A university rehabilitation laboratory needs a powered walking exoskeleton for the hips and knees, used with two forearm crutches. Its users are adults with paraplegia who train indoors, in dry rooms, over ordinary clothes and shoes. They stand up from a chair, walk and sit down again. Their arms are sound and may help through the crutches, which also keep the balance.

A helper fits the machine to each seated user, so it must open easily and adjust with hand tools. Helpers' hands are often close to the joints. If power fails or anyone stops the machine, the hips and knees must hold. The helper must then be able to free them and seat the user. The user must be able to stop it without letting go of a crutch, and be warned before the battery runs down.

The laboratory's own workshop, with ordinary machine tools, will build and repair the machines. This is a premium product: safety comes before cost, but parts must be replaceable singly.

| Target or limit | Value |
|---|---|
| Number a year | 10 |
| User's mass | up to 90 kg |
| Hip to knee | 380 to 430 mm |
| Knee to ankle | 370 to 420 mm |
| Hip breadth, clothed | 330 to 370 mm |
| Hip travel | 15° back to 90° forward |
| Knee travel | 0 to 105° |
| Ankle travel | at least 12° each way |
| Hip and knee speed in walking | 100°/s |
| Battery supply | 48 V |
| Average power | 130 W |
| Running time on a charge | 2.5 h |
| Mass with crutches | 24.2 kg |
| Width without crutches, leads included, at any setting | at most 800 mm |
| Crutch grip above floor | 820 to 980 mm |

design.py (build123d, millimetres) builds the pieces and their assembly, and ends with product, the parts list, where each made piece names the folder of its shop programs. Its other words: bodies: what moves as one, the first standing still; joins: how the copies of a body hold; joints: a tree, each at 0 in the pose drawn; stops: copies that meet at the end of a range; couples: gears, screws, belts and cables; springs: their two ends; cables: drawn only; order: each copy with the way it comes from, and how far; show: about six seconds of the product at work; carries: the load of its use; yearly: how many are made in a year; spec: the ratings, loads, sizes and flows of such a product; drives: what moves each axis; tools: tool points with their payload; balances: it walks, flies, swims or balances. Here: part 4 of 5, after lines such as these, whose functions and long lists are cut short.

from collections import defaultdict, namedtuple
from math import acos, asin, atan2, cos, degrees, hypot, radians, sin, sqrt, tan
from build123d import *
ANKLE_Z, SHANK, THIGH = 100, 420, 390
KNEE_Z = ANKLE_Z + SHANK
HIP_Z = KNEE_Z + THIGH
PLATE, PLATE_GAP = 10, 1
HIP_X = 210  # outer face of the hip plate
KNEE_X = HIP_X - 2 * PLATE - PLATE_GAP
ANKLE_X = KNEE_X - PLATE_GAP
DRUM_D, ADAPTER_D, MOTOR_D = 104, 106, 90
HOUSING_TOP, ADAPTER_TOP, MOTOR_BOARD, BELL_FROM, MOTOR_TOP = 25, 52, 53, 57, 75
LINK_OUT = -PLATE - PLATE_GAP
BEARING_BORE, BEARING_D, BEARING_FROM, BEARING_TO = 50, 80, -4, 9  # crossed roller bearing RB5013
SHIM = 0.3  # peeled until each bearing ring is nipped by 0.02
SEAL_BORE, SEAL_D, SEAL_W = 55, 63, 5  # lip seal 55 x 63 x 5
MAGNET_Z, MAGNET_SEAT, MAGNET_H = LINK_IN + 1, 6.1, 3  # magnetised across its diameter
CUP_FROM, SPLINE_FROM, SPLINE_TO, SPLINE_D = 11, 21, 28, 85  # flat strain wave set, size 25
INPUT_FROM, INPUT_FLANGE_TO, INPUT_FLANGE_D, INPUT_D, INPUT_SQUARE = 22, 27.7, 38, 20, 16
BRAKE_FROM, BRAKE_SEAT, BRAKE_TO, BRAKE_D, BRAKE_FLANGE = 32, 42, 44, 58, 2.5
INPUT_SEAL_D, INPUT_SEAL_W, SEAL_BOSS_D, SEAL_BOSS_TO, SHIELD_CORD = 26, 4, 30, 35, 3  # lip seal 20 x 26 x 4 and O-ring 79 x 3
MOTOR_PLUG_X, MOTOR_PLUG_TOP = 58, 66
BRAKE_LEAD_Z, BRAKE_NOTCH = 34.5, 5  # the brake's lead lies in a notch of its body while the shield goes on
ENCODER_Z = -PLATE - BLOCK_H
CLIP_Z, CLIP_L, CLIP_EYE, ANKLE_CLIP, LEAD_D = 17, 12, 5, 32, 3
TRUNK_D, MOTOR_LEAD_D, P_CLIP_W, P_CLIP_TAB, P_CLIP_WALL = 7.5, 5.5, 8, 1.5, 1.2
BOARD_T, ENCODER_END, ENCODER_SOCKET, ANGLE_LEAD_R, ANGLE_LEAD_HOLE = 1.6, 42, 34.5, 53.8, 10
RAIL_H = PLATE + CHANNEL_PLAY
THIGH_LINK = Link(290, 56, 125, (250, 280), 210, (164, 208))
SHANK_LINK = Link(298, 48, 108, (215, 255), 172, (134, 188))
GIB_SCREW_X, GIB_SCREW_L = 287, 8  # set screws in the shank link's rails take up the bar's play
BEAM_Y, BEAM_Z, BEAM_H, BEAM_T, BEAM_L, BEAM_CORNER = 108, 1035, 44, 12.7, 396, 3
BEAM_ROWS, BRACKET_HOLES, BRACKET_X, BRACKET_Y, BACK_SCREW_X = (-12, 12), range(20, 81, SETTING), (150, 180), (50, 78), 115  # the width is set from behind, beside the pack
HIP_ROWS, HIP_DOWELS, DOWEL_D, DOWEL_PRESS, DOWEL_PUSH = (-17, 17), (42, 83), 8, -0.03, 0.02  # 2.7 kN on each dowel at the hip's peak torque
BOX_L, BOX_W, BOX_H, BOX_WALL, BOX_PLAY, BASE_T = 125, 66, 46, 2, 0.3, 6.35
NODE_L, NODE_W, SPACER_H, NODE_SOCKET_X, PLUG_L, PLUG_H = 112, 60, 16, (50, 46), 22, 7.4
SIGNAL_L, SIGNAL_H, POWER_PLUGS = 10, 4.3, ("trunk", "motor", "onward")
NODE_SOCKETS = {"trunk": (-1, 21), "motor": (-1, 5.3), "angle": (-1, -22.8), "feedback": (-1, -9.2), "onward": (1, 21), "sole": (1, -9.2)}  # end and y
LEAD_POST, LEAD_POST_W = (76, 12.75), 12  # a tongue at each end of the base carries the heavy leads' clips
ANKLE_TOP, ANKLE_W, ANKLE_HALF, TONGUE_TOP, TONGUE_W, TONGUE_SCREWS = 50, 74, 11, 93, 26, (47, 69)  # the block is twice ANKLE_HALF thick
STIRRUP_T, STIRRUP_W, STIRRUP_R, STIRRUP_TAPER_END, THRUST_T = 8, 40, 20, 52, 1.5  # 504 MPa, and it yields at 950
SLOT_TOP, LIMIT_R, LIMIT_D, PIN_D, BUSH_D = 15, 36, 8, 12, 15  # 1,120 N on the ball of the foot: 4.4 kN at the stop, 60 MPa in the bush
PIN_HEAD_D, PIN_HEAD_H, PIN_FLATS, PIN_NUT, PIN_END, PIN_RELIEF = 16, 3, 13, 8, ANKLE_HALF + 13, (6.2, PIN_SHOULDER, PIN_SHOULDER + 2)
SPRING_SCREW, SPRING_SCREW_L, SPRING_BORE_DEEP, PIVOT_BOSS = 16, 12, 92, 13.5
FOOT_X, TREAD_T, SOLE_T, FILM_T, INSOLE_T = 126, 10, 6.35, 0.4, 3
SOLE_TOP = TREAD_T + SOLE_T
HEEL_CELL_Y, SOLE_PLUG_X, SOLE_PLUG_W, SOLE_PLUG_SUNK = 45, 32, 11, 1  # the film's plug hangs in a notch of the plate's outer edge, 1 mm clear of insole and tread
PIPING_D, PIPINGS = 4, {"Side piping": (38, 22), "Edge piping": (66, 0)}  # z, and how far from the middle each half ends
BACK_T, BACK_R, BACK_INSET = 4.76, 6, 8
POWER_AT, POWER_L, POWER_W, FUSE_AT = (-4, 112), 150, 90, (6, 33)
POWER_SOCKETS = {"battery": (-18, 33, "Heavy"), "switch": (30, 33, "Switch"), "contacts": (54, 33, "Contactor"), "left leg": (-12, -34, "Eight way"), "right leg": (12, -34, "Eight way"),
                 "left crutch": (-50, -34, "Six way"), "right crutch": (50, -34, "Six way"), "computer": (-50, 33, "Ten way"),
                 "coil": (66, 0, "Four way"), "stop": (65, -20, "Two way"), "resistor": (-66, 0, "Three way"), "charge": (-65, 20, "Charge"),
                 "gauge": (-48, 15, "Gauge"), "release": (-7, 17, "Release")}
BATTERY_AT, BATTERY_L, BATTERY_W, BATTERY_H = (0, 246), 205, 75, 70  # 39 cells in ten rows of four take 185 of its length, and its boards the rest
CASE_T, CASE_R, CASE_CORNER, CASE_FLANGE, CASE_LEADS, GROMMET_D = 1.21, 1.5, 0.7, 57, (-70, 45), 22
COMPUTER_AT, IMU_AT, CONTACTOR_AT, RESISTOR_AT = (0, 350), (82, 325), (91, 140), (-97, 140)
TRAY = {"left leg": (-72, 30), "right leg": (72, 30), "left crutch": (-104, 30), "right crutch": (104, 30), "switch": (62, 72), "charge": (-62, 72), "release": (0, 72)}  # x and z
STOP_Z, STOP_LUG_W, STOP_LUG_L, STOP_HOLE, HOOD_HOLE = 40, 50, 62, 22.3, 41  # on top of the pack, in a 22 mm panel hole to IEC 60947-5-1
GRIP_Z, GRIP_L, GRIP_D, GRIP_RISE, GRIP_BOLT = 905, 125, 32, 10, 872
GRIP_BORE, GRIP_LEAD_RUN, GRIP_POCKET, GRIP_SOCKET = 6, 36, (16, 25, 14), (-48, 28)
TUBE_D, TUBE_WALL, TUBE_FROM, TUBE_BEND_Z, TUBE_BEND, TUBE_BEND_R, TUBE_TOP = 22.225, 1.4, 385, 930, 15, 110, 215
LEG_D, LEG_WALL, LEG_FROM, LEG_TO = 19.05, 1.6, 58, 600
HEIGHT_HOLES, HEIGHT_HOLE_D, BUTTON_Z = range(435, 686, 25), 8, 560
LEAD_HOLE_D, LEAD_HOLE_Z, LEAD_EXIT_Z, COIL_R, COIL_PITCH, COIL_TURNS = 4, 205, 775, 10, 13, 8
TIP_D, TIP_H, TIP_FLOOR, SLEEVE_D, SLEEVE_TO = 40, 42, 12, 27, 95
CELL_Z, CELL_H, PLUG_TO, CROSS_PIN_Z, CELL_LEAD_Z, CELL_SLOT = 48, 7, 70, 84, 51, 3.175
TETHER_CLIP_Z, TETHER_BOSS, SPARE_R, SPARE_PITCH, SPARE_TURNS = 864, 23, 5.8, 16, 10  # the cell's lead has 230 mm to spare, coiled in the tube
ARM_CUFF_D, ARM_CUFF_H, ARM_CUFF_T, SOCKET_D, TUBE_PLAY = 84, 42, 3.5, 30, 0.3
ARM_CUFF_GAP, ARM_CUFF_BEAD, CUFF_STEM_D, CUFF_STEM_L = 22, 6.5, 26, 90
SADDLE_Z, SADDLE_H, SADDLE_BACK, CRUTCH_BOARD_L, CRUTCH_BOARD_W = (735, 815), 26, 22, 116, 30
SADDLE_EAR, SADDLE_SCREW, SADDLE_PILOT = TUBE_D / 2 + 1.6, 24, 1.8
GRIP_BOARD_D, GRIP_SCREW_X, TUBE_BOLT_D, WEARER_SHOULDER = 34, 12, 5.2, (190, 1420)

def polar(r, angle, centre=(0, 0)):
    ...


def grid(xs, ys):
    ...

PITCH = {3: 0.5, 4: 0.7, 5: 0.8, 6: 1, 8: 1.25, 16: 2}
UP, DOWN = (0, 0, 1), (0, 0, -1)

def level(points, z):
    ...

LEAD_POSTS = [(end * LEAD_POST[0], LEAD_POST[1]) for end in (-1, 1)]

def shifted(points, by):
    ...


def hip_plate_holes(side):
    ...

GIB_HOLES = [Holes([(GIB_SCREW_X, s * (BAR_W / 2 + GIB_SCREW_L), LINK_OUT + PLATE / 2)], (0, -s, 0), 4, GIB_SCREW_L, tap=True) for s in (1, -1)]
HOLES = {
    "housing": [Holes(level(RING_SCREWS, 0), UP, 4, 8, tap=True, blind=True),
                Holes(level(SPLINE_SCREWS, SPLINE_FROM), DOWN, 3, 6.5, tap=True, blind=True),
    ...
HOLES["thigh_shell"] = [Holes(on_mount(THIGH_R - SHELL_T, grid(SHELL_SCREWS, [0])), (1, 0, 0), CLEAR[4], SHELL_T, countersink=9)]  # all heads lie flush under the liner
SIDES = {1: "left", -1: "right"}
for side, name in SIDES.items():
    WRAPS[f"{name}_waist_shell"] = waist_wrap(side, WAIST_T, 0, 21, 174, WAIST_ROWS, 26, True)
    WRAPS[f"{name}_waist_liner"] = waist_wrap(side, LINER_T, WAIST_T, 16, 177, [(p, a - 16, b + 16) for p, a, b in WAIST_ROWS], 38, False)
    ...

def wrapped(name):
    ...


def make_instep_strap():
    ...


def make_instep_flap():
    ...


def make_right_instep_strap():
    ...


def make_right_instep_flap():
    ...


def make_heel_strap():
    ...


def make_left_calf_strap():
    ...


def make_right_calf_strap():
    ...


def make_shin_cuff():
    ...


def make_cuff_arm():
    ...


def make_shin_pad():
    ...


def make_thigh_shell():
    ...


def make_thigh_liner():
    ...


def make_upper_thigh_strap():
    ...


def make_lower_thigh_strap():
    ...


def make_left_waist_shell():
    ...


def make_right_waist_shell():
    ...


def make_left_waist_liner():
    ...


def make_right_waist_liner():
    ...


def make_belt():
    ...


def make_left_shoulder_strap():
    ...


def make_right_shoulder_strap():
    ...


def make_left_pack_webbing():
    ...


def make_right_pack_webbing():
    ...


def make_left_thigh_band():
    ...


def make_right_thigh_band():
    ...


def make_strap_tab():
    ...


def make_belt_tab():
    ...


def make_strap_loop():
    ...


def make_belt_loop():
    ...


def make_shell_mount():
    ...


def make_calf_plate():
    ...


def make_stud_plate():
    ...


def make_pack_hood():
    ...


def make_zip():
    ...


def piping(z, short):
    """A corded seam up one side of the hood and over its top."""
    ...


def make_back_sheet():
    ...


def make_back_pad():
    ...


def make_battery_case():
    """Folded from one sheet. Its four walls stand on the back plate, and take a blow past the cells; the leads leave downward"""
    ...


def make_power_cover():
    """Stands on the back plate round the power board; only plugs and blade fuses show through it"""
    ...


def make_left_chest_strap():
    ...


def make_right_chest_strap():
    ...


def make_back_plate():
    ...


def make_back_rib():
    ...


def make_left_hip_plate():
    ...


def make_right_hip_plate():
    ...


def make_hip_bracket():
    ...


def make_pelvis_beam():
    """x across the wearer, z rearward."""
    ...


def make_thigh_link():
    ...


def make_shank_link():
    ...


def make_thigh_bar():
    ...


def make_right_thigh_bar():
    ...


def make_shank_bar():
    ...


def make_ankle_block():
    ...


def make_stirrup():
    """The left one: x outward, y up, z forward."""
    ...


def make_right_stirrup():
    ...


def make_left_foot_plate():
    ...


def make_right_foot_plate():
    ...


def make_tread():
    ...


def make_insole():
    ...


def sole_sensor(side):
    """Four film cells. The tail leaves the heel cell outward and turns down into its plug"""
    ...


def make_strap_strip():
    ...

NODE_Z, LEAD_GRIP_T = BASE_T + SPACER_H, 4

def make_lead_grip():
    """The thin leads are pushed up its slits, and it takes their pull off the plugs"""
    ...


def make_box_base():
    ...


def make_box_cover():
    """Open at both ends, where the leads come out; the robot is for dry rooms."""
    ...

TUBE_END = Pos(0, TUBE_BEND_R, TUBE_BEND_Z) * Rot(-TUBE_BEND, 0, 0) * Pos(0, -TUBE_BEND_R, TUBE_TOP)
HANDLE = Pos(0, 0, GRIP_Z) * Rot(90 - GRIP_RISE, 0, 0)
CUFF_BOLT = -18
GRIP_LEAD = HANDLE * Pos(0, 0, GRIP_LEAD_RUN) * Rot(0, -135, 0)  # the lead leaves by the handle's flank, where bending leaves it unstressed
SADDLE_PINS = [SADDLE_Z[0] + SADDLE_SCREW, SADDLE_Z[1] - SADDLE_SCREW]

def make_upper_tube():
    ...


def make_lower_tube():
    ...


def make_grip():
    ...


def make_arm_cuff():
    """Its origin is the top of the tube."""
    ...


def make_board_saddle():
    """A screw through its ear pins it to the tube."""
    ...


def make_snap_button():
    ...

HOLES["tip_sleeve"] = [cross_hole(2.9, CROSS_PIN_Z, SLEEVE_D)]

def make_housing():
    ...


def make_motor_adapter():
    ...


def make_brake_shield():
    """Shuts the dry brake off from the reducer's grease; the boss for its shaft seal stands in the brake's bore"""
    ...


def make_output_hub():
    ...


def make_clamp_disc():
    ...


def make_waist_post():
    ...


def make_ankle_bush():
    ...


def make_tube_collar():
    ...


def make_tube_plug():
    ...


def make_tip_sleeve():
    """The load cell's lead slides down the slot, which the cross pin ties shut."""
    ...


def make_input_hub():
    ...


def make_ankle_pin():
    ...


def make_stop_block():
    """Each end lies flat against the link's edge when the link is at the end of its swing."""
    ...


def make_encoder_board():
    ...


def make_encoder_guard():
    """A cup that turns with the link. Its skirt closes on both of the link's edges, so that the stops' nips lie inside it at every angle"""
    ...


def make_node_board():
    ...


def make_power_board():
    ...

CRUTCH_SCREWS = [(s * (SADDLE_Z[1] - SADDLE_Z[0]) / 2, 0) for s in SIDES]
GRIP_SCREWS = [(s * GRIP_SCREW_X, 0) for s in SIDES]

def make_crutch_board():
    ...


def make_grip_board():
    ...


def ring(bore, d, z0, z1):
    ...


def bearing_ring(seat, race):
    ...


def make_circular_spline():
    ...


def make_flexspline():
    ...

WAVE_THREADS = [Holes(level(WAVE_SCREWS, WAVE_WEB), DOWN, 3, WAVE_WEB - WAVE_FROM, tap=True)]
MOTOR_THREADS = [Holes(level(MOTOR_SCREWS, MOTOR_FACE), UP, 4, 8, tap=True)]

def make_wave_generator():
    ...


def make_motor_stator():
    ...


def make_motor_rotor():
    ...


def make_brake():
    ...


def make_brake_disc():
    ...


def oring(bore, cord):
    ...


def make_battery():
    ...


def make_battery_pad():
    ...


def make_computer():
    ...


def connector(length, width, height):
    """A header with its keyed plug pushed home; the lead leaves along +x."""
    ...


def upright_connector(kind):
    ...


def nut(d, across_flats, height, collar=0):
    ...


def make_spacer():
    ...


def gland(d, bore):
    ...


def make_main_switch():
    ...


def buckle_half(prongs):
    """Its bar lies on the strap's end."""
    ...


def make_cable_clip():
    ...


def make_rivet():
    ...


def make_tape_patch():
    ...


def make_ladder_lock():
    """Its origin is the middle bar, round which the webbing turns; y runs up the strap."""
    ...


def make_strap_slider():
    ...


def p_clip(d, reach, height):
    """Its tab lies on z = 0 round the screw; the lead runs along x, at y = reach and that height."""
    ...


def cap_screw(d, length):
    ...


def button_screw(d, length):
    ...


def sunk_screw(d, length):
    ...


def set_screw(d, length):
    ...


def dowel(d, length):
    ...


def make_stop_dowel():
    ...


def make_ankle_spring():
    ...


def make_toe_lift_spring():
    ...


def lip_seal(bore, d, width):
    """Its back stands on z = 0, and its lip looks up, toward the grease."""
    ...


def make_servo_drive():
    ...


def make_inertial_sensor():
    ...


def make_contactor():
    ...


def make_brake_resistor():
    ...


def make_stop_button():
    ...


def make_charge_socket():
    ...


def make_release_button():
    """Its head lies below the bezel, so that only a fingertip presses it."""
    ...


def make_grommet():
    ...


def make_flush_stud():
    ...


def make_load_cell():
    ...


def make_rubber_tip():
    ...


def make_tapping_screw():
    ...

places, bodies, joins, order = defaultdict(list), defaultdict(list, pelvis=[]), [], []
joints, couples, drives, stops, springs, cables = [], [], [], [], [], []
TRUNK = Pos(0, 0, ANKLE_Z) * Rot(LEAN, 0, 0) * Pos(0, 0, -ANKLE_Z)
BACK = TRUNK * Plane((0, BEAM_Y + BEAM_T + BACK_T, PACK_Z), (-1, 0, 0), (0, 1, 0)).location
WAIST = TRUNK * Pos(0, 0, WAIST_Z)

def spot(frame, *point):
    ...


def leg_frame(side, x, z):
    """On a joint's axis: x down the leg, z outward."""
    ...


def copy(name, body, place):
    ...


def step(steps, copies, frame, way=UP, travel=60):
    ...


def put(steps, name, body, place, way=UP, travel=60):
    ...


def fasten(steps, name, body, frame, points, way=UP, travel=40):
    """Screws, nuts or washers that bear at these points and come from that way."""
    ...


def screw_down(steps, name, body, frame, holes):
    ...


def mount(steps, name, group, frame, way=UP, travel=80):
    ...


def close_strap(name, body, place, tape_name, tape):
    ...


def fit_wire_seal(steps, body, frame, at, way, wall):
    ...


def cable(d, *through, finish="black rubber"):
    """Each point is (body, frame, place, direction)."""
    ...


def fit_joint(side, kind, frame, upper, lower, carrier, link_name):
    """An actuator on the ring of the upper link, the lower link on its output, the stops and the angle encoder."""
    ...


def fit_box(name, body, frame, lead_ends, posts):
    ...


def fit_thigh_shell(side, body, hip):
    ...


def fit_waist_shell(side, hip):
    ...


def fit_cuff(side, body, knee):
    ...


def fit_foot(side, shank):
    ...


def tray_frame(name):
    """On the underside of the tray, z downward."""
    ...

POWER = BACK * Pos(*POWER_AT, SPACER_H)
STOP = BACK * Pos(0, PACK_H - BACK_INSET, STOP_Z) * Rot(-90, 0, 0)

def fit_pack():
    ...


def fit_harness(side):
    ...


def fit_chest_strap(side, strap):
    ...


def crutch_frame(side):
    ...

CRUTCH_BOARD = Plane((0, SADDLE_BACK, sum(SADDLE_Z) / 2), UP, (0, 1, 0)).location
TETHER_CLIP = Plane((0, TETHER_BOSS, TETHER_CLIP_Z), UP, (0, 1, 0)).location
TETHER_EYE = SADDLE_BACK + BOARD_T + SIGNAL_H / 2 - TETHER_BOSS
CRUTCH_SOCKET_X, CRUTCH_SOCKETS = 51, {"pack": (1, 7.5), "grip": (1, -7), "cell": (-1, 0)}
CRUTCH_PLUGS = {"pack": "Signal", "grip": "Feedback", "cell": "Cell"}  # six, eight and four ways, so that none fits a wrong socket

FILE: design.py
def fit_crutch(side):
    frame, body, group, node, leg = crutch_frame(side), SIDES[side] + " crutch", [], [], []
    tube = put(group, "Upper tube", body, frame)
    put(group, "Grip", body, frame, DOWN, 560)
    put(group, "Arm cuff", body, frame * TUBE_END, travel=CUFF_STEM_L + 20)
    for seat in (frame * Pos(0, 0, GRIP_BOLT), frame * TUBE_END * Pos(0, 0, CUFF_BOLT)):
        fasten(group, "Button screw M5x35", body, seat, [(side * (SOCKET_D / 2 - 1), 0, 0)], (side, 0, 0))
        fasten(group, "Lock nut M5", body, seat, [(-side * (SOCKET_D / 2 - 1), 0, 0)], (-side, 0, 0), 12)
    put(group, "Grip board", body, frame * HANDLE * Pos(0, 0, GRIP_L))
    fasten(group, "Tapping screw", body, frame * HANDLE, level(GRIP_SCREWS, GRIP_L + BOARD_T))
    saddles = [put(group, "Board saddle", body, frame * Pos(0, 0, z) * Rot(0, 90 + 90 * s, 0), (0, 0, s), 470) for z, s in zip(SADDLE_Z[::-1], SIDES)]
    fasten(group, "Tapping screw", body, frame, [(0, -SADDLE_EAR, z) for z in SADDLE_PINS], (0, -1, 0), 15)
    fit_wire_seal(group, body, frame, ((TUBE_D - TUBE_WALL) / 2, 0, LEAD_EXIT_Z), (1, 0, 0), tube)
    card = put(node, "Crutch board", body, frame * CRUTCH_BOARD)
    sockets = step(node, [copy(CRUTCH_PLUGS[use] + " connector", body, frame * CRUTCH_BOARD * Pos(end * CRUTCH_SOCKET_X, y, BOARD_T) * Rot(0, 0, 90 - 90 * end))
                          for use, (end, y) in CRUTCH_SOCKETS.items()], frame * CRUTCH_BOARD)
    mount(group, SIDES[side] + " crutch node", node, frame * CRUTCH_BOARD)
    fasten(group, "Tapping screw", body, frame * CRUTCH_BOARD, level(CRUTCH_SCREWS, BOARD_T))
    for k, part in enumerate(("Tether clip", "Tapping screw")):
        put(group, part, body, frame * TETHER_CLIP * Pos(0, 0, k * P_CLIP_TAB), travel=20)
    collar = put(group, "Tube collar", body, frame, DOWN)
    lower = put(leg, "Lower tube", body, frame)
    plug = put(leg, "Tube plug", body, frame, DOWN)
    put(leg, "Load cell", body, frame * Pos(0, 0, CELL_Z), DOWN)
    sleeve = put(leg, "Tip sleeve", body, frame, DOWN)
    pin = put(leg, "Cross pin", body, frame * Pos(-13, 0, CROSS_PIN_Z) * Rot(0, 90, 0))
    tip = put(leg, "Rubber tip", body, frame, DOWN)
    fit_wire_seal(leg, body, frame, (0, (LEG_WALL - LEG_D) / 2, LEAD_HOLE_Z), (0, -1, 0), lower)
    button = put(leg, "Snap button", body, frame * Pos(0, 0, BUTTON_Z), UP, 100)
    mount(group, SIDES[side] + " crutch leg", leg, frame, DOWN, 300)
    mount(order, SIDES[side] + " crutch", group, Location(), (side, 0, 0), 200)
    joins.extend([[collar, tube, "glue"], [plug, lower, "glue"], [pin, sleeve, "press"], [tip, sleeve, "press"], [button, lower, "snap"], [button, tube, "snap"],
                  *[[saddle, tube, "glue"] for saddle in saddles], *[[socket, card, "solder"] for socket in sockets]])
    joints.append({"name": body, "type": "hinge", "on": "pelvis", "moves": body, "at": spot(TRUNK, side * WEARER_SHOULDER[0], 0, WEARER_SHOULDER[1]), "axis": [-1, -0.6 * side, 0],
                   "range": [0, 14], "holds_by": "hand"})


put(order, "Pelvis beam", "pelvis", TRUNK * Pos(0, BEAM_Y, BEAM_Z) * Rot(-90, 0, 0))
straps, legs = [], {}
for side, name in SIDES.items():
    hip, knee = leg_frame(side, HIP_X, HIP_Z), leg_frame(side, KNEE_X, KNEE_Z)
    thigh, shank = name + " thigh", name + " shank"
    bracket = TRUNK * Plane((side * (HIP_X - PLATE), BEAM_Y, BEAM_Z), (-side, 0, 0), (0, 0, side)).location
    angle = put(order, "Hip bracket", "pelvis", bracket, (0, 1, 0))
    joins.extend([put(order, "Dowel", "pelvis", hip * Pos(HIP_Z - BEAM_Z, side * y, -2 * PLATE)), angle, "press"] for y in HIP_DOWELS)
    fasten(order, "Cap screw M6x25", "pelvis", TRUNK, [(side * x, BEAM_Y + BEAM_T, BEAM_Z + z) for x, z in grid(BRACKET_X, BEAM_ROWS)], (0, 1, 0))
    hip_ring = put(order, f"{name.capitalize()} hip plate", "pelvis", hip)
    screw_down(order, "Button screw M6x25", "pelvis", hip, hip_plate_holes(side)[0])
    hip_frames = fit_joint(side, "hip", hip, "pelvis", thigh, hip_ring, "Thigh link")
    knee_ring = put(order, "Thigh bar" if side > 0 else "Right thigh bar", thigh, knee, DOWN)
    screw_down(order, "Button screw M6x16", thigh, hip, HOLES["thigh_link"][1])
    knee_frames = fit_joint(side, "knee", knee, thigh, shank, knee_ring, "Shank link")
    fit_foot(side, shank)
    screw_down(order, "Button screw M6x16", shank, knee, HOLES["shank_link"][1])
    for holes in GIB_HOLES:
        screw_down(order, "Gib screw", shank, knee, holes)
    hip_box, knee_box = hip * Pos(THIGH_LINK.box, 0, LINK_OUT), knee * Pos(SHANK_LINK.box, 0, LINK_OUT + RAIL_H)
    fit_box(name + " hip", thigh, hip_box, [-1], LEAD_POSTS)
    fit_box(name + " knee", shank, knee_box, [-1, 1], LEAD_POSTS[:1])
    fit_cuff(side, shank, knee)
    legs[side] = {"hip": (hip, *hip_frames, hip_box, "pelvis", thigh), "knee": (knee, *knee_frames, knee_box, thigh, shank)}
fit_pack()
harness = {side: fit_harness(side) for side in SIDES}
for side, name in SIDES.items():
    fit_thigh_shell(side, name + " thigh", legs[side]["hip"][0])
for side in SIDES:
    fit_waist_shell(side, legs[side]["hip"][0])
    fit_chest_strap(side, harness[side])
for strap in (*straps, ("Belt", "pelvis", WAIST, "Belt tape", WAIST)):
    close_strap(*strap)
for side in SIDES:
    fit_crutch(side)


def node_plug(body, box, use, arriving=True):
    end, y = NODE_SOCKETS[use]
    length, height = (PLUG_L, PLUG_H) if use in POWER_PLUGS else (SIGNAL_L, SIGNAL_H)
    return body, box, (end * (NODE_SOCKET_X[use in POWER_PLUGS] + length), y, NODE_Z + BOARD_T + height / 2), (-end if arriving else end, 0, 0)


def lead_grip(body, box, use, arriving=True):
    """Through the clip or the rubber grip in front of a plug."""
    _, _, (_, y, z), way = node_plug(body, box, use, arriving)
    return body, box, (NODE_SOCKETS[use][0] * (LEAD_POST[0] + P_CLIP_W / 2 if use in POWER_PLUGS else BOX_L / 2 + LEAD_GRIP_T), y, z), way


def power_plug(use, way=UP, aside=0):
    x, y, _ = POWER_SOCKETS[use]
    return "pelvis", POWER, (x + aside, y, BOARD_T + PLUG_L), way


def in_pack(x, y, z, way):
    return "pelvis", BACK, (x, y, z), way


def out_of_pack(use):
    """From the power board down through a gland in the tray."""
    x, y = shifted([POWER_SOCKETS[use]], POWER_AT)[0]
    gland = TRAY[use][0]
    return [power_plug(use), in_pack((x + gland) / 2, y - 12, 72 if "leg" in use else 56, (gland - x, -30, 0)), *[("pelvis", tray_frame(use), (0, 0, z), UP) for z in (-14, 24)]]


ALONG, BACKWARD = (1, 0, 0), (-1, 0, 0)
# The free loops: places and directions in the joint's frame, y rearward at the hip. The last two of each move with the lower link
# From gland to clip the hip's trunk has 484 mm on the left and 515 on the right; at the flexion stop the way round the drum is 378 and 394
LOOPS = {
    "hip": {"motor": [((78, 20, 102), (0.8, 0.8, 0.2)), ((96, 64, 76), (0, 0.5, -1)), ((88, 44, 34), (0, -1, -0.5))],
            "feedback": [((72, 8, 106), (1, 1, 0.5)), ((108, 66, 80), (0.2, 0.4, -1)), ((104, 36, 42), (0, -1, -0.5))],
            "angle": [((-42, 58, 44), (0.4, 1, 0.3)), ((26, 134, 44), (1, 0.3, 0)), ((98, 112, 22), (0.6, -1, -0.3)), ((112, 48, 8), (0.2, -1, 0))],
            "trunk": [((6, 160, -104), (0.8, 0.1, 1)), ((74, 180, -24), (1, 0, 0.8)), ((152, 140, 14), (0, -1, 0.1)), ((100, 90, 16), (-1, -0.6, 0)), ((76, 52, 16), (0, -1, 0))]},
    "knee": {"motor": [((60, 6, 102), (0.2, 0, 1)), ((92, 6, 132), (1, 0, 0)), ((120, 6, 102), (-0.1, 0, -1)), ((92, 6, 73), (-1, 0, -0.4)), ((73, 6, 47), DOWN)],
             "feedback": [((84, -8, 116), (1, 0, 0.6)), ((168, -10, 120), (0.4, 0, -1)), ((134, -10, 78), (-1, 0, -0.5)), ((88, -10, 46), (-0.2, 0, -1))],
             "angle": [((16, -6, 116), ALONG), ((76, -30, 92), (0.4, 0, -1)), ((86, -26, 48), (0.1, 0, -1))],
             "trunk": [((-68, 24, 76), (0.2, 0.5, 1)), ((-6, 80, 116), ALONG), ((54, 42, 96), (0.4, -0.8, -1)), ((63, 25, 56), DOWN)]},  # its bow keeps it off the motor's bell on the longest thigh
}


def wire_leg(side):
    """The leads hang outside in loops that give the joints their swing."""
    for kind, (frame, fixed, motor, box, upper, lower) in legs[side].items():
        def loop_to(use):
            rear, points = side if kind == "hip" else 1, LOOPS[kind][use]
            loop = [(upper if k < len(points) - 2 else lower, frame, (x, rear * y, z), (u, rear * v, w)) for k, ((x, y, z), (u, v, w)) in enumerate(points)]
            return [*loop, lead_grip(lower, box, use), node_plug(lower, box, use)]

        cable(MOTOR_LEAD_D, (upper, motor, (MOTOR_PLUG_X, 7, MOTOR_PLUG_TOP), UP), *loop_to("motor"))
        cable(LEAD_D, (upper, motor, (MOTOR_PLUG_X, -7, MOTOR_PLUG_TOP), UP), *loop_to("feedback"), finish="black rubber" if kind == "hip" else "#b4b6b2 rubber")
        cable(2.5, *[(upper, motor, (d / 2, 0, BRAKE_LEAD_Z), ALONG) for d in (BRAKE_D - 2 * BRAKE_NOTCH, ADAPTER_D + 6)], (upper, motor, (72, -2, 50), UP), (upper, motor, (MOTOR_PLUG_X + 5, 3, MOTOR_PLUG_TOP - 4), (-1, 0.4, 0.3)))
        clip = [*[(upper, fixed, (ANGLE_LEAD_R, 0, z), UP) for z in (LINK_OUT, -PLATE / 2)],
                *[(upper, fixed, (DRUM_D / 2 + CLIP_EYE, 0, z), UP) for z in (CLIP_Z - CLIP_L / 2, CLIP_Z + CLIP_L / 2 if kind == "hip" else MOTOR_BOARD)]]
        cable(LEAD_D, (upper, fixed, (ENCODER_SOCKET + SIGNAL_L, 0, ENCODER_Z + SIGNAL_H / 2), ALONG), *clip, *loop_to("angle"))
        feed = out_of_pack(SIDES[side] + " leg") if kind == "hip" else [end(upper, legs[side]["hip"][3], "onward", False) for end in (node_plug, lead_grip)]
        cable(TRUNK_D, *feed, *loop_to("trunk"))
    foot, sole = SIDES[side] + " foot", Pos(side * (FOOT_X + SOLE_PLUG_X + SIGNAL_L), HEEL_CELL_Y, SOLE_TOP - SOLE_PLUG_SUNK - SIGNAL_H / 2)
    clip = [(lower, leg_frame(side, ANKLE_X, ANKLE_Z), (s * CLIP_L - ANKLE_CLIP, side * (ANKLE_W / 2 + CLIP_EYE), 0), ALONG) for s in (-1, 1)]
    bow = (lower, leg_frame(side, ANKLE_X, ANKLE_Z), (-106, side * 74, 14), ALONG)  # slack for the longest shank
    cable(LEAD_D, node_plug(lower, box, "sole", False), lead_grip(lower, box, "sole", False), bow, *clip,
          (foot, sole, (side * 22, 32, 58), DOWN), (foot, sole, (side * 18, 6, 16), (-0.3 * side, -0.7, -1)), (foot, sole, (0, 0, 0), (-side, 0, 0)))


def wire_crutch(side):
    body, frame = SIDES[side] + " crutch", crutch_frame(side)

    def plug(use):
        end, y = CRUTCH_SOCKETS[use]
        return body, frame * CRUTCH_BOARD, (end * (CRUTCH_SOCKET_X + SIGNAL_L), y, BOARD_T + SIGNAL_H / 2), (-end, 0, 0)

    start = Vector(spot(frame, -side * 10, 56, GRIP_BOLT - 20))
    coil = Plane(start, z_dir=(-0.45 * side, 1, 0)).location
    turns = [(body, coil, (*polar(COIL_R, 90 * k), COIL_PITCH * k / 4), (*polar(COIL_R, 90 * k - 90), -COIL_PITCH / 6.3)) for k in range(4 * COIL_TURNS, 0, -1)]
    clip = [(body, frame * TETHER_CLIP, (x, CRUTCH_SOCKETS["pack"][1], TETHER_EYE + z), way) for x, z, way in ((P_CLIP_W / 2 + 13, 13, DOWN), (P_CLIP_W / 2, 0, BACKWARD))]
    cable(LEAD_D, *out_of_pack(SIDES[side] + " crutch"), ("pelvis", TRUNK, (side * 225, 150, 830), (side, -1, -0.3)), *turns, *clip, plug("pack"))
    spare = [(body, frame, (*polar(SPARE_R, 90 * k), LEAD_HOLE_Z + 50 + SPARE_PITCH * k / 4), (*polar(SPARE_R, 90 * k + 90), SPARE_PITCH / 6.3)) for k in range(4 * SPARE_TURNS + 1)]
    cable(2.5, *[(body, frame * HANDLE, (0, 0, z), DOWN) for z in (GRIP_L, GRIP_LEAD_RUN + 4)], *[(body, frame * GRIP_LEAD, (0, 0, z), UP) for z in (4, 22)],
          (body, frame, (-24, 14, GRIP_Z - 16), (0.2, 0.8, -1)), plug("grip"))
    cable(2, *[(body, frame, (0, y, CELL_LEAD_Z), (0, -1, 0)) for y in (-9.5, -SLEEVE_D / 2 - 1)], (body, frame, (0, -25, SLEEVE_TO), UP), (body, frame, (0, -20, LEAD_HOLE_Z - 22), (0, 0.2, 1)),
          (body, frame, (0, -8.7, LEAD_HOLE_Z), (0, 1, 0.5)), (body, frame, (1, 0, LEAD_HOLE_Z + 28), UP), *spare,
          *[(body, frame, (x, 0, z), UP) for x, z in ((1, spare[-1][2][2] + 22), (4.6, BUTTON_Z - 50), (4.6, LEG_TO))], (body, frame, (-4, 0, LEAD_EXIT_Z - 13), UP),
          *[(body, frame, (TUBE_D / 2 + x, 0, LEAD_EXIT_Z), ALONG) for x in (-3, 1)], (body, frame, (24, 6, LEAD_EXIT_Z - 16), (0, 0.3, -1)), (body, frame, (26, 24, 690), DOWN),
          (body, frame, (13, 26, 674), BACKWARD), plug("cell"))


def wire_pack():
    battery_face, tray = BATTERY_AT[1] - BATTERY_W / 2, (0, -1, 0)
    for d, use, via, end, way in ((3.5, "battery", (-46, 166, 62), (CASE_LEADS[0], battery_face, CASE_LEADS[1] + 2), (0, 1, 0)),
                                  (1.6, "gauge", (-60, 154, 56), (CASE_LEADS[0], battery_face, CASE_LEADS[1] - 4), (0, 1, 0)),
                                  (1.6, "release", (-6, 90, 72), (TRAY["release"][0], 20, TRAY["release"][1]), tray),
                                  (3.5, "switch", (44, 110, 80), (TRAY["switch"][0], BACK_T + 24, TRAY["switch"][1]), tray),
                                  (3.5, "contacts", (70, 150, 68), (CONTACTOR_AT[0], CONTACTOR_AT[1] + 14, 42), DOWN),
                                  (1.6, "coil", (76, 118, 62), (CONTACTOR_AT[0], CONTACTOR_AT[1] - 16, 42), DOWN),
                                  (1.6, "coil", (74, 126, 66), (CONTACTOR_AT[0], CONTACTOR_AT[1] - 4, 42), DOWN),
                                  (2, "charge", (-66, 90, 84), (TRAY["charge"][0], 15, TRAY["charge"][1]), tray),
                                  (2, "resistor", (-82, 118, 58), (RESISTOR_AT[0], RESISTOR_AT[1] - 16, 16), DOWN)):
        start = shifted([POWER_SOCKETS[use]], POWER_AT)[0]
        for s, colour in ((1, "red"), (-1, "black")):
            cable(d, power_plug(use, aside=s * d), in_pack(via[0] + s * d, via[1] + s * d, via[2], (end[0] - start[0], end[1] - start[1], 0)), in_pack(end[0] + s * d, *end[1:], way), finish=colour + " rubber")
    for s, colour in ((1, "red"), (-1, "black")):
        cable(1.6, power_plug("stop", aside=1.6 * s), in_pack(108 + 2 * s, 130, 60, (0.2, 1, 0)), in_pack(112 + 2 * s, 290, 50, (-0.2, 1, 0)), in_pack(30, 352 + 2 * s, STOP_Z + 4, (-1, 0.3, 0)),
              ("pelvis", STOP, (4 * s, 0, -32), UP), finish=colour + " rubber")
    x, y = COMPUTER_AT
    cable(4, power_plug("computer"), in_pack(-114, 200, 48, (-0.3, 1, 0)), in_pack(-112, 300, 36, (0.3, 1, 0)), in_pack(x - 43, y, SPACER_H + 8, ALONG))
    cable(3, in_pack(*IMU_AT, 14, UP), in_pack(x + 66, y - 9, 32, (-1, 0.5, 0)), in_pack(x + 43, y, SPACER_H + 8, BACKWARD))


for side in SIDES:
    wire_leg(side)
    wire_crutch(side)
wire_pack()


def copies(name, piece):
    return [place * piece for place in places[name]]


if __name__ == "__main__":
    assembly = Compound(children=[
        *copies("Housing", make_housing()),  # Housing
        *copies("Motor adapter", make_motor_adapter()),  # Motor adapter
        *copies("Output hub", make_output_hub()),  # Output hub
        *copies("Clamp disc", make_clamp_disc()),  # Clamp disc
        *copies("Input hub", make_input_hub()),  # Input hub
        *copies("Stop block", make_stop_block()),  # Stop block
        *copies("Encoder board", make_encoder_board()),  # Encoder board
        *copies("Encoder guard", make_encoder_guard()),  # Encoder guard
        *copies("Left hip plate", make_left_hip_plate()),  # Left hip plate
        *copies("Right hip plate", make_right_hip_plate()),  # Right hip plate
        *copies("Hip bracket", make_hip_bracket()),  # Hip bracket

        *copies("Pelvis beam", make_pelvis_beam()),  # Pelvis beam
        *copies("Waist post", make_waist_post()),  # Waist post
        *copies("Thigh link", make_thigh_link()),  # Thigh link
        *copies("Thigh bar", make_thigh_bar()),  # Thigh bar
        *copies("Shank link", make_shank_link()),  # Shank link
        *copies("Shank bar", make_shank_bar()),  # Shank bar
        *copies("Ankle block", make_ankle_block()),  # Ankle block
        *copies("Ankle pin", make_ankle_pin()),  # Ankle pin
        *copies("Ankle bush", make_ankle_bush()),  # Ankle bush
        *copies("Ankle spring", make_ankle_spring()),  # Ankle spring
        *copies("Stirrup", make_stirrup()),  # Stirrup
        *copies("Left foot plate", make_left_foot_plate()),  # Left foot plate
        *copies("Right foot plate", make_right_foot_plate()),  # Right foot plate
        *copies("Tread", make_tread()),  # Tread
        *copies("Insole", make_insole()),  # Insole
        *copies("Instep strap", make_instep_strap()),  # Instep strap
        *copies("Instep flap", make_instep_flap()),  # Instep flap
        *copies("Strap strip", make_strap_strip()),  # Strap strip
        *copies("Box base", make_box_base()),  # Box base
        *copies("Box cover", make_box_cover()),  # Box cover
        *copies("Node board", make_node_board()),  # Node board
        *copies("Shin cuff", make_shin_cuff()),  # Shin cuff
        *copies("Cuff arm", make_cuff_arm()),  # Cuff arm
        *copies("Shin pad", make_shin_pad()),  # Shin pad
        *copies("Shell mount", make_shell_mount()),  # Shell mount
        *copies("Thigh shell", make_thigh_shell()),  # Thigh shell
        *copies("Thigh liner", make_thigh_liner()),  # Thigh liner
        *copies("Upper thigh strap", make_upper_thigh_strap()),  # Upper thigh strap
        *copies("Lower thigh strap", make_lower_thigh_strap()),  # Lower thigh strap
        *copies("Black strap tab", make_strap_tab()),  # Black strap tab
        *copies("White strap tab", make_strap_tab()),  # White strap tab
        *copies("Strap loop", make_strap_loop()),  # Strap loop
        *copies("Left waist shell", make_left_waist_shell()),  # Left waist shell
        *copies("Right waist shell", make_right_waist_shell()),  # Right waist shell
        *copies("Left waist liner", make_left_waist_liner()),  # Left waist liner
        *copies("Right waist liner", make_right_waist_liner()),  # Right waist liner
        *copies("Belt", make_belt()),  # Belt
        *copies("Black belt tab", make_belt_tab()),  # Black belt tab
        *copies("White belt tab", make_belt_tab()),  # White belt tab
        *copies("Belt loop", make_belt_loop()),  # Belt loop
        *copies("Back plate", make_back_plate()),  # Back plate
        *copies("Battery case", make_battery_case()),  # Battery case
        *copies("Battery pad", make_battery_pad()),  # Battery pad
        *copies("Power board", make_power_board()),  # Power board
        *copies("Back pad", make_back_pad()),  # Back pad
        *copies("Pack hood", make_pack_hood()),  # Pack hood
        *copies("Left shoulder strap", make_left_shoulder_strap()),  # Left shoulder strap
        *copies("Right shoulder strap", make_right_shoulder_strap()),  # Right shoulder strap
        *copies("Left pack webbing", make_left_pack_webbing()),  # Left pack webbing
        *copies("Right pack webbing", make_right_pack_webbing()),  # Right pack webbing
        *copies("Left chest strap", make_left_chest_strap()),  # Left chest strap
        *copies("Right chest strap", make_right_chest_strap()),  # Right chest strap
        *copies("Back rib", make_back_rib()),  # Back rib
        *copies("Left thigh band", make_left_thigh_band()),  # Left thigh band
        *copies("Right thigh band", make_right_thigh_band()),  # Right thigh band
        *copies("Lead grip", make_lead_grip()),  # Lead grip
        *copies("Upper tube", make_upper_tube()),  # Upper tube
        *copies("Lower tube", make_lower_tube()),  # Lower tube
        *copies("Tube collar", make_tube_collar()),  # Tube collar
        *copies("Tube plug", make_tube_plug()),  # Tube plug
        *copies("Tip sleeve", make_tip_sleeve()),  # Tip sleeve
        *copies("Grip", make_grip()),  # Grip
        *copies("Arm cuff", make_arm_cuff()),  # Arm cuff
        *copies("Board saddle", make_board_saddle()),  # Board saddle
        *copies("Grip board", make_grip_board()),  # Grip board
        *copies("Crutch board", make_crutch_board()),  # Crutch board
        *copies("Brake shield", make_brake_shield()),  # Brake shield
        *copies("Toe lift spring", make_toe_lift_spring()),  # Toe lift spring
        *copies("Right instep strap", make_right_instep_strap()),  # Right instep strap
        *copies("Right instep flap", make_right_instep_flap()),  # Right instep flap
        *copies("Heel strap", make_heel_strap()),  # Heel strap
        *copies("Left calf strap", make_left_calf_strap()),  # Left calf strap
        *copies("Right calf strap", make_right_calf_strap()),  # Right calf strap
        *copies("Right thigh bar", make_right_thigh_bar()),  # Right thigh bar
        *copies("Calf plate", make_calf_plate()),  # Calf plate
        *copies("Stud plate", make_stud_plate()),  # Stud plate
        *copies("Power cover", make_power_cover()),  # Power cover
        *copies("Back sheet", make_back_sheet()),  # Back sheet
        *copies("Right stirrup", make_right_stirrup()),  # Right stirrup
        *copies("Motor stator", make_motor_stator()),  # Motor stator
        *copies("Motor rotor", make_motor_rotor()),  # Motor rotor
        *copies("Wave generator", make_wave_generator()),  # Wave generator
        *copies("Flexspline", make_flexspline()),  # Flexspline
        *copies("Circular spline", make_circular_spline()),  # Circular spline
        *copies("Bearing outer ring", bearing_ring(BEARING_D, 62.1)),  # Bearing outer ring
        *copies("Bearing inner ring", bearing_ring(BEARING_BORE, 62)),  # Bearing inner ring
        *copies("Brake", make_brake()),  # Brake
        *copies("Brake disc", make_brake_disc()),  # Brake disc
        *copies("Lip seal", lip_seal(SEAL_BORE, SEAL_D, SEAL_W)),  # Lip seal
        *copies("Input seal", lip_seal(INPUT_D, INPUT_SEAL_D, INPUT_SEAL_W)),  # Input seal
        *copies("Shield O ring", oring(SPLINE_D - 2 * SHIELD_CORD, SHIELD_CORD)),  # Shield O ring
        *copies("Stop dowel", make_stop_dowel()),  # Stop dowel
        *copies("Outer shim", ring(72, BEARING_D - 0.2, 0, SHIM)),  # Outer shim
        *copies("Inner shim", ring(BEARING_BORE + 0.2, SEAL_BORE, 0, SHIM)),  # Inner shim
        *copies("Wire seal", ring(2.5, LEAD_HOLE_D + 0.3, -1.5, 1.5)),  # Wire seal
        *copies("Cable clip", make_cable_clip()),  # Cable clip
        *copies("Trunk clip", p_clip(TRUNK_D, NODE_SOCKETS["trunk"][1] - LEAD_POST[1], BOARD_T + PLUG_H / 2)),  # Trunk clip
        *copies("Motor lead clip", p_clip(MOTOR_LEAD_D, NODE_SOCKETS["motor"][1] - LEAD_POST[1], BOARD_T + PLUG_H / 2 - P_CLIP_TAB)),  # Motor lead clip
        *copies("Tether clip", p_clip(LEAD_D, CRUTCH_SOCKETS["pack"][1], TETHER_EYE)),  # Tether clip
        *copies("O ring", oring(SPLINE_D, 1.5)),  # O ring
        *copies("Magnet", dowel(6, MAGNET_H)),  # Magnet
        *copies("Servo drive", make_servo_drive()),  # Servo drive
        *copies("Power connector", connector(PLUG_L, 12.7, PLUG_H)),  # Power connector
        *copies("Trunk connector", connector(PLUG_L, 15.7, PLUG_H)),  # Trunk connector
        *copies("Feedback connector", connector(SIGNAL_L, 13.3, SIGNAL_H)),  # Feedback connector
        *copies("Signal connector", connector(SIGNAL_L, 10.8, SIGNAL_H)),  # Signal connector
        *copies("Cell connector", connector(SIGNAL_L, 8.3, SIGNAL_H)),  # Cell connector
        *copies("Heavy connector", upright_connector("Heavy")),  # Heavy connector
        *copies("Switch connector", upright_connector("Switch")),  # Switch connector
        *copies("Contactor connector", upright_connector("Contactor")),  # Contactor connector
        *copies("Charge connector", upright_connector("Charge")),  # Charge connector
        *copies("Ten way connector", upright_connector("Ten way")),  # Ten way connector
        *copies("Eight way connector", upright_connector("Eight way")),  # Eight way connector
        *copies("Six way connector", upright_connector("Six way")),  # Six way connector
        *copies("Four way connector", upright_connector("Four way")),  # Four way connector
        *copies("Three way connector", upright_connector("Three way")),  # Three way connector
        *copies("Two way connector", upright_connector("Two way")),  # Two way connector
        *copies("Gauge connector", upright_connector("Gauge")),  # Gauge connector
        *copies("Release connector", upright_connector("Release")),  # Release connector
        *copies("Battery", make_battery()),  # Battery
        *copies("Computer", make_computer()),  # Computer
        *copies("Inertial sensor", make_inertial_sensor()),  # Inertial sensor
        *copies("Contactor", make_contactor()),  # Contactor
        *copies("Brake resistor", make_brake_resistor()),  # Brake resistor
        *copies("Stop button", make_stop_button()),  # Stop button
        *copies("Stop button nut", nut(22, 27, 5)),  # Stop button nut
        *copies("Main switch", make_main_switch()),  # Main switch
        *copies("Release button", make_release_button()),  # Release button
        *copies("Switch nut", nut(12, 18, 6)),  # Switch nut
        *copies("Charge socket", make_charge_socket()),  # Charge socket
        *copies("Socket nut", nut(12, 18, 6)),  # Socket nut
        *copies("Gland", gland(12, 6.5)),  # Gland
        *copies("Gland nut", nut(12, 18, 6)),  # Gland nut
        *copies("Trunk gland", gland(16, TRUNK_D + 0.5)),  # Trunk gland
        *copies("Trunk gland nut", nut(16, 22, 5)),  # Trunk gland nut
        *copies("Spacer", make_spacer()),  # Spacer
        *copies("Grommet", make_grommet()),  # Grommet
        *copies("Zip", make_zip()),  # Zip
        *copies("Side piping", piping(*PIPINGS["Side piping"])),  # Side piping
        *copies("Edge piping", piping(*PIPINGS["Edge piping"])),  # Edge piping
        *copies("Buckle body", buckle_half(False)),  # Buckle body
        *copies("Buckle tongue", buckle_half(True)),  # Buckle tongue
        *copies("Ladder lock", make_ladder_lock()),  # Ladder lock
        *copies("Strap slider", make_strap_slider()),  # Strap slider
        *copies("Instep tape", wrapped("instep_tape")),  # Instep tape
        *copies("Tape patch", make_tape_patch()),  # Tape patch
        *copies("Upper thigh tape", wrapped("upper_thigh_tape")),  # Upper thigh tape
        *copies("Lower thigh tape", wrapped("lower_thigh_tape")),  # Lower thigh tape
        *copies("Calf tape", wrapped("calf_tape")),  # Calf tape
        *copies("Belt tape", wrapped("belt_tape")),  # Belt tape
        *copies("Sole sensor", sole_sensor(1)),  # Sole sensor
        *copies("Right sole sensor", sole_sensor(-1)),  # Right sole sensor
        *copies("Thrust washer", ring(PIN_D + 0.2, 2 * PIN_D, 0, THRUST_T)),  # Thrust washer
        *copies("Limit pin", dowel(LIMIT_D, 2 * PLATE)),  # Limit pin
        *copies("Dowel", dowel(DOWEL_D, 2 * PLATE)),  # Dowel
        *copies("Cross pin", dowel(3, 26)),  # Cross pin
        *copies("Spring screw", set_screw(SPRING_SCREW, SPRING_SCREW_L)),  # Spring screw
        *copies("Gib screw", set_screw(4, GIB_SCREW_L)),  # Gib screw
        *copies("Load cell", make_load_cell()),  # Load cell
        *copies("Rubber tip", make_rubber_tip()),  # Rubber tip
        *copies("Snap button", make_snap_button()),  # Snap button
        *copies("Rivet", make_rivet()),  # Rivet
        *copies("Flush stud", make_flush_stud()),  # Flush stud
        *copies("Washer M8", ring(8.4, 16, 0, 1.6)),  # Washer M8
        *copies("Wide washer M4", ring(4.3, 12, 0, 1)),  # Wide washer M4
        *copies("Lock nut M8", nut(PIN_NUT, 13, 6.8, 9.2)),  # Lock nut M8
        *copies("Lock nut M5", nut(5, 8, 4.7, 6.2)),  # Lock nut M5
        *copies("Tapping screw", make_tapping_screw()),  # Tapping screw
        *copies("Cap screw M3x8", cap_screw(3, 8)),  # Cap screw M3x8
        *copies("Cap screw M3x12", cap_screw(3, 12)),  # Cap screw M3x12
        *copies("Cap screw M3x25", cap_screw(3, 25)),  # Cap screw M3x25
        *copies("Cap screw M4x12", cap_screw(4, 12)),  # Cap screw M4x12
        *copies("Cap screw M4x25", cap_screw(4, 25)),  # Cap screw M4x25
        *copies("Cap screw M5x12", cap_screw(5, 12)),  # Cap screw M5x12
        *copies("Cap screw M6x20", cap_screw(6, 20)),  # Cap screw M6x20
        *copies("Cap screw M6x25", cap_screw(6, 25)),  # Cap screw M6x25
        *copies("Cap screw M6x35", cap_screw(6, 35)),  # Cap screw M6x35
        *copies("Button screw M3x6", button_screw(3, 6)),  # Button screw M3x6
        *copies("Button screw M3x8", button_screw(3, 8)),  # Button screw M3x8
        *copies("Button screw M4x6", button_screw(4, 6)),  # Button screw M4x6
        *copies("Button screw M4x10", button_screw(4, 10)),  # Button screw M4x10
        *copies("Button screw M4x12", button_screw(4, 12)),  # Button screw M4x12
        *copies("Button screw M4x16", button_screw(4, 16)),  # Button screw M4x16
        *copies("Button screw M5x12", button_screw(5, 12)),  # Button screw M5x12
        *copies("Button screw M5x25", button_screw(5, 25)),  # Button screw M5x25
        *copies("Button screw M5x35", button_screw(5, 35)),  # Button screw M5x35
        *copies("Button screw M6x16", button_screw(6, 16)),  # Button screw M6x16
        *copies("Button screw M6x25", button_screw(6, 25)),  # Button screw M6x25
        *copies("Sunk screw M4x10", sunk_screw(4, 10)),  # Sunk screw M4x10
        *copies("Sunk screw M4x12", sunk_screw(4, 12)),  # Sunk screw M4x12
        *copies("Sunk screw M4x14", sunk_screw(4, 14)),  # Sunk screw M4x14
        *copies("Sunk screw M5x8", sunk_screw(5, 8)),  # Sunk screw M5x8
        *copies("Sunk screw M5x12", sunk_screw(5, 12)),  # Sunk screw M5x12
    ])

DARK, BRIGHT = "#474c57 anodised aluminium", "aluminium"
WHITE, GREY, GREEN, BLUE, CLOTH = "#f1f0ea plastic", "#9aa2a6 plastic", "#1f7a50 plastic", "#24408e fabric", "#232529 fabric"
MOTOR = "brushless flat motor 90 mm, 48 V 90 W, 0.53 N m, with Hall sensors, encoder and keyed shaft"
REDUCER = "strain wave reducer set CSD-25-100-2A, 100:1"
BEARING = "crossed roller bearing RB5013, 50 x 80 x 13"
BRAKE = "spring-applied disc brake 1.2 N m, 48 V 5 W"


def thread(d, z0, z1, pitch=None, male=False):
    return {"male": male, "d": d, "pitch": pitch or PITCH[d], "from": [0, 0, z0], "to": [0, 0, z1]}


def threads(table):
    return [{"male": False, "d": h.d, "pitch": PITCH[h.d], "from": list(p), "to": list(Vector(p) + Vector(h.way) * h.depth)} for h in table if h.tap for p in h.at]


def made(folder, material, finish, **more):
    tapped = threads(HOLES.get(folder, ()))
    return {"folder": folder, "material": material, "finish": finish, **({"threads": tapped} if tapped else {}), **more}


def unit(name, finish, material, grams, **more):
    return {"bought": name, "finish": finish, "material": material, "grams": grams, **more}


def stride(swing, stance):
    """One step: the swinging leg lifts, reaches and lands while the other pushes back."""
    poses = ((38, 58, 5, -4, 4), (30, 10, 2, -14, 6), (16, 4, -6, -16, 22))
    return [{"move": {f"{swing} hip": a, f"{swing} knee": b, f"{swing} ankle": c, f"{stance} hip": d, f"{stance} knee": e, f"{stance} ankle": 8,
                      f"{stance} crutch": 8, f"{swing} crutch": 0}, "seconds": 0.7} for a, b, c, d, e in poses]


def both_legs(hip, knee, crutch, seconds):
    return {"move": {f"{name} {joint}": angle for name in SIDES.values() for joint, angle in (("hip", hip), ("knee", knee), ("ankle", 0), ("crutch", crutch))}, "seconds": seconds}


product = {
    "name": "Lower-limb walking exoskeleton",
    "yearly": 10,
    "pieces": {
        "Housing": made("housing", "aluminium 6061-T6", DARK),
        "Motor adapter": made("motor_adapter", "aluminium 6061-T6", BRIGHT),
        "Output hub": made("output_hub", "aluminium 7075-T6", BRIGHT),
        "Clamp disc": made("clamp_disc", "aluminium 7075-T6", BRIGHT),
        "Input hub": made("input_hub", "stainless steel 303", "stainless steel"),
        "Stop block": made("stop_block", "aluminium 7075-T6", DARK),
        "Encoder board": made("encoder_board", "FR4", GREEN),
        "Encoder guard": made("encoder_guard", "ABS", "black plastic"),
        "Left hip plate": made("left_hip_plate", "aluminium 7075-T6", DARK),
        "Right hip plate": made("right_hip_plate", "aluminium 7075-T6", DARK),
        "Hip bracket": made("hip_bracket", "aluminium 7075-T6", DARK),
        "Pelvis beam": made("pelvis_beam", "aluminium 6061-T6", DARK),
        "Waist post": made("waist_post", "aluminium 6061-T6", DARK),
        "Thigh link": made("thigh_link", "aluminium 7075-T6", DARK),
        "Thigh bar": made("thigh_bar", "aluminium 7075-T6", DARK),
        "Shank link": made("shank_link", "aluminium 7075-T6", BRIGHT),
        "Shank bar": made("shank_bar", "aluminium 7075-T6", BRIGHT),
        "Ankle block": made("ankle_block", "aluminium 7075-T6", "#77706c anodised aluminium"),
        "Ankle pin": made("ankle_pin", "stainless steel 303", "stainless steel", threads=[thread(PIN_NUT, PIN_RELIEF[2], PIN_END, male=True)]),
        "Ankle bush": made("ankle_bush", "phosphor bronze", "bronze"),
        "Ankle spring": made("ankle_spring", "spring steel", "blackened steel"),
        "Stirrup": made("stirrup", "alloy steel 42CrMo4", "nickel"),
        "Left foot plate": made("left_foot_plate", "aluminium 7075-T6", DARK),
        "Right foot plate": made("right_foot_plate", "aluminium 7075-T6", DARK),
        "Tread": made("tread", "rubber NR", "black rubber"),
        "Insole": made("insole", "rubber EPDM", "black rubber"),
        "Instep strap": made("instep_strap", "fabric", CLOTH),
        "Instep flap": made("instep_flap", "fabric", "#33373d fabric"),
        "Strap strip": made("strap_strip", "stainless steel 304", "stainless steel"),
        "Box base": made("box_base", "aluminium 6061-T6", BRIGHT),
        "Box cover": made("box_cover", "ABS", "#e6e2b8 plastic"),
        "Node board": made("node_board", "FR4", GREEN),
        "Shin cuff": made("shin_cuff", "aluminium 5052-H32", BRIGHT),
        "Cuff arm": made("cuff_arm", "alloy steel 42CrMo4", "nickel"),  # 420 MPa at the knee's peak torque, and it yields at 950
        "Shin pad": made("shin_pad", "foam", CLOTH),
        "Shell mount": made("shell_mount", "aluminium 5052-H32", DARK),
        "Thigh shell": made("thigh_shell", "ABS", WHITE),
        "Thigh liner": made("thigh_liner", "foam", BLUE),
        "Upper thigh strap": made("upper_thigh_strap", "fabric", CLOTH),
        "Lower thigh strap": made("lower_thigh_strap", "fabric", CLOTH),
        "Black strap tab": made("strap_tab", "PA12", "black plastic"),
        "White strap tab": made("strap_tab", "PA12", WHITE),
        "Strap loop": made("strap_loop", "stainless steel 304", "stainless steel"),
        "Left waist shell": made("left_waist_shell", "PP", WHITE),
        "Right waist shell": made("right_waist_shell", "PP", WHITE),
        "Left waist liner": made("left_waist_liner", "foam", BLUE),
        "Right waist liner": made("right_waist_liner", "foam", BLUE),
        "Belt": made("belt", "fabric", CLOTH),
        "Black belt tab": made("belt_tab", "PA12", "black plastic"),
        "White belt tab": made("belt_tab", "PA12", WHITE),
        "Belt loop": made("belt_loop", "stainless steel 304", "stainless steel"),
        "Back plate": made("back_plate", "aluminium 5052-H32", BRIGHT),
        "Battery case": made("battery_case", "aluminium 5052-H32", BRIGHT),
        "Battery pad": made("battery_pad", "foam", CLOTH),
        "Power board": made("power_board", "FR4", GREEN),
        "Back pad": made("back_pad", "fabric", CLOTH),
        "Pack hood": made("pack_hood", "fabric", CLOTH),
        "Left shoulder strap": made("left_shoulder_strap", "fabric", CLOTH),
        "Right shoulder strap": made("right_shoulder_strap", "fabric", CLOTH),
        "Left pack webbing": made("left_pack_webbing", "fabric", CLOTH),
        "Right pack webbing": made("right_pack_webbing", "fabric", CLOTH),
        "Left chest strap": made("left_chest_strap", "fabric", "#33373d fabric"),
        "Right chest strap": made("right_chest_strap", "fabric", "#33373d fabric"),
        "Back rib": made("back_rib", "aluminium 7075-T6", BRIGHT),
        "Left thigh band": made("left_thigh_band", "aluminium 5052-H32", BRIGHT),
        "Right thigh band": made("right_thigh_band", "aluminium 5052-H32", BRIGHT),
        "Lead grip": made("lead_grip", "rubber EPDM", "black rubber"),
        "Upper tube": made("upper_tube", "aluminium 6061-T6", BRIGHT),
        "Lower tube": made("lower_tube", "aluminium 6061-T6", BRIGHT),
        "Tube collar": made("tube_collar", "ABS", GREY),
        "Tube plug": made("tube_plug", "aluminium 6061-T6", BRIGHT),
        "Tip sleeve": made("tip_sleeve", "acetal (POM)", GREY),
        "Grip": made("grip", "PA12", GREY),
        "Arm cuff": made("arm_cuff", "PA12", GREY),
        "Board saddle": made("board_saddle", "PA12", "#3c4650 plastic"),
        "Grip board": made("grip_board", "FR4", GREEN),
        "Crutch board": made("crutch_board", "FR4", GREEN),
        "Brake shield": made("brake_shield", "aluminium 6061-T6", BRIGHT),
        "Toe lift spring": made("toe_lift_spring", "spring steel", "blackened steel"),
        "Right instep strap": made("right_instep_strap", "fabric", CLOTH),
        "Right instep flap": made("right_instep_flap", "fabric", "#33373d fabric"),
        "Heel strap": made("heel_strap", "fabric", CLOTH),
        "Left calf strap": made("left_calf_strap", "fabric", CLOTH),
        "Right calf strap": made("right_calf_strap", "fabric", CLOTH),
        "Right thigh bar": made("right_thigh_bar", "aluminium 7075-T6", DARK),
        "Calf plate": made("calf_plate", "aluminium 5052-H32", BRIGHT),
        "Stud plate": made("stud_plate", "aluminium 5052-H32", BRIGHT),
        "Power cover": made("power_cover", "ABS", "#e6e2b8 plastic"),
        "Back sheet": made("back_sheet", "PC V0", "black plastic"),
        "Right stirrup": made("right_stirrup", "alloy steel 42CrMo4", "nickel"),
        "Motor stator": unit(MOTOR, "#39423f plastic", "steel", 340, threads=threads(MOTOR_THREADS)),
        "Motor rotor": unit(MOTOR, "stainless steel", "steel", 260, threads=[thread(4, INPUT_FROM + 0.3, INPUT_FROM + 11.3)]),
        "Wave generator": unit(REDUCER, "steel", "steel", 90, threads=threads(WAVE_THREADS)),
        "Flexspline": unit(REDUCER, "steel", "steel", 35),
        "Circular spline": unit(REDUCER, "blackened steel", "steel", 115),
        "Bearing outer ring": unit(BEARING, "steel", "steel", 160),
        "Bearing inner ring": unit(BEARING, "steel", "steel", 110),
        "Brake": unit(BRAKE, "blackened steel", "steel", 120),
        "Brake disc": unit(BRAKE, "steel", "steel", 10),
        "Lip seal": unit("radial shaft lip seal 55 x 63 x 5 NBR", "black rubber", "rubber NBR", 6),
        "Input seal": unit("radial shaft lip seal 20 x 26 x 4 NBR, springless", "black rubber", "rubber NBR", 2),
        "Shield O ring": {"bought": "ORING 79x3"},
        "Stop dowel": unit("hardened hollow dowel 8 m6 x 4.3 x 10", "steel", "bearing steel 100Cr6", 2.7),
        "Outer shim": unit("peelable shim ring 72 x 79.8", "stainless steel", "stainless steel 304", 2),
        "Inner shim": unit("peelable shim ring 50.2 x 55", "stainless steel", "stainless steel 304", 1),
        "Wire seal": unit("rubber sleeve grommet for a 4 mm hole", "black rubber", "rubber NBR", 0.1),
        "Cable clip": unit("self-adhesive cable clip, 3 mm", "black plastic", "PA6", 0.5),
        "Trunk clip": unit("P-clip for a 7.5 mm cable", "black plastic", "PA6", 0.6),
        "Motor lead clip": unit("P-clip for a 5.5 mm cable", "black plastic", "PA6", 0.5),
        "Tether clip": unit("P-clip for a 3 mm cable", "black plastic", "PA6", 0.3),
        "O ring": {"bought": "ORING 85x1.5"},
        "Magnet": {"bought": "MAGNET 6x3"},
        "Servo drive": unit("pin-mounted servo drive module 48 V (60 at most) 5 A, 10 A peak, CANopen", "black plastic", "FR4", 55),
        "Power connector": unit("Micro-Fit 3.0 connector, 6-way right-angle header with plug, 8.5 A a pin", "black plastic", "PA6", 4),
        "Trunk connector": unit("Micro-Fit 3.0 connector, 8-way right-angle header with plug, 8.5 A a pin", "black plastic", "PA6", 5),
        "Feedback connector": unit("JST GH connector, 8-way side header with plug", "#e9e2cf plastic", "PA6", 1),
        "Signal connector": unit("JST GH connector, 6-way side header with plug", "#e9e2cf plastic", "PA6", 1),
        "Cell connector": unit("JST GH connector, 4-way side header with plug", "#e9e2cf plastic", "PA6", 1),
        "Heavy connector": unit("XT60 connector, male board header with plug, 30 A", "yellow plastic", "PA6", 7),
        "Switch connector": unit("XT60 connector, female board header with plug, 30 A", "yellow plastic", "PA6", 7),
        "Contactor connector": unit("MR60 connector, 3-pole board header with plug, 30 A", "yellow plastic", "PA6", 9),
        "Charge connector": unit("XT30 connector, board header with plug, 15 A", "yellow plastic", "PA6", 2),
        "Ten way connector": unit("Micro-Fit 3.0 connector, 10-way upright header with plug, 8.5 A a pin", "black plastic", "PA6", 6),
        "Eight way connector": unit("Micro-Fit 3.0 connector, 8-way upright header with plug, 8.5 A a pin", "black plastic", "PA6", 5),
        "Six way connector": unit("Micro-Fit 3.0 connector, 6-way upright header with plug, 8.5 A a pin", "black plastic", "PA6", 4),
        "Four way connector": unit("Micro-Fit 3.0 connector, 4-way upright header with plug, 8.5 A a pin", "black plastic", "PA6", 3),
        "Three way connector": unit("Micro-Fit 3.0 connector, 3-way single-row upright header with plug, 8.5 A a pin", "black plastic", "PA6", 2),
        "Two way connector": unit("Micro-Fit 3.0 connector, 2-way upright header with plug, 8.5 A a pin", "black plastic", "PA6", 2),
        "Gauge connector": unit("JST XH connector, 3-way upright header with plug, 3 A a pin", "#e9e2cf plastic", "PA6", 1),
        "Release connector": unit("JST XH connector, 2-way upright header with plug, 3 A a pin", "#e9e2cf plastic", "PA6", 1),
        "Battery": unit("lithium-ion battery 13S3P 48 V 10.5 Ah 30 A with protection board, thermistor and a charge gauge on isolated CAN", "blue plastic", "PVC", 2100),
        "Computer": unit("single-board computer with CAN, 5 V 2 W, BeagleBone class", "green plastic", "FR4", 45),
        "Inertial sensor": unit("inertial sensor unit, 9 axes, 5 V 0.2 W", "orange plastic", "ABS", 20),
        "Contactor": unit("DC contactor 60 V 50 A with a 2 A auxiliary contact, coil 48 V 2 W", "black plastic", "PBT-GF30", 120),
        "Brake resistor": unit("aluminium-clad resistor 22 ohm, rated 50 W, with a 90 C thermal cut-out in series", "brass", "aluminium", 40),
        "Stop button": unit("latching emergency stop button, 22 mm, 60 V 2 A", "red plastic", "PA6", 35, threads=[thread(22, 0, -12, 1, True)]),
        "Stop button nut": unit("panel ring nut M22x1", "black plastic", "PA6", 3, threads=[thread(22, 0, 5, 1)]),
        "Main switch": unit("toggle switch 60 V DC 30 A, M12 bush", "chrome", "brass", 35, threads=[thread(12, 0, 11, 1, True)]),
        "Release button": unit("momentary push button, normally open, 60 V DC 2 A, M12 bush", "yellow plastic", "PA6", 6, threads=[thread(12, 0, -12, 1, True)]),
        "Switch nut": {"bought": "ISO4035 M12x1"},
        "Charge socket": unit("keyed panel socket GX12, 2 poles, 125 V 5 A", "nickel", "brass", 8, threads=[thread(12, 0, -11, 1, True)]),
        "Socket nut": {"bought": "ISO4035 M12x1"},
        "Gland": unit("cable gland M12x1.5 with long thread, for 3 to 6.5 mm", "black plastic", "PA6", 5, threads=[thread(12, 0, -12, 1.5, True)]),
        "Gland nut": {"bought": "ISO4035 M12x1.5"},
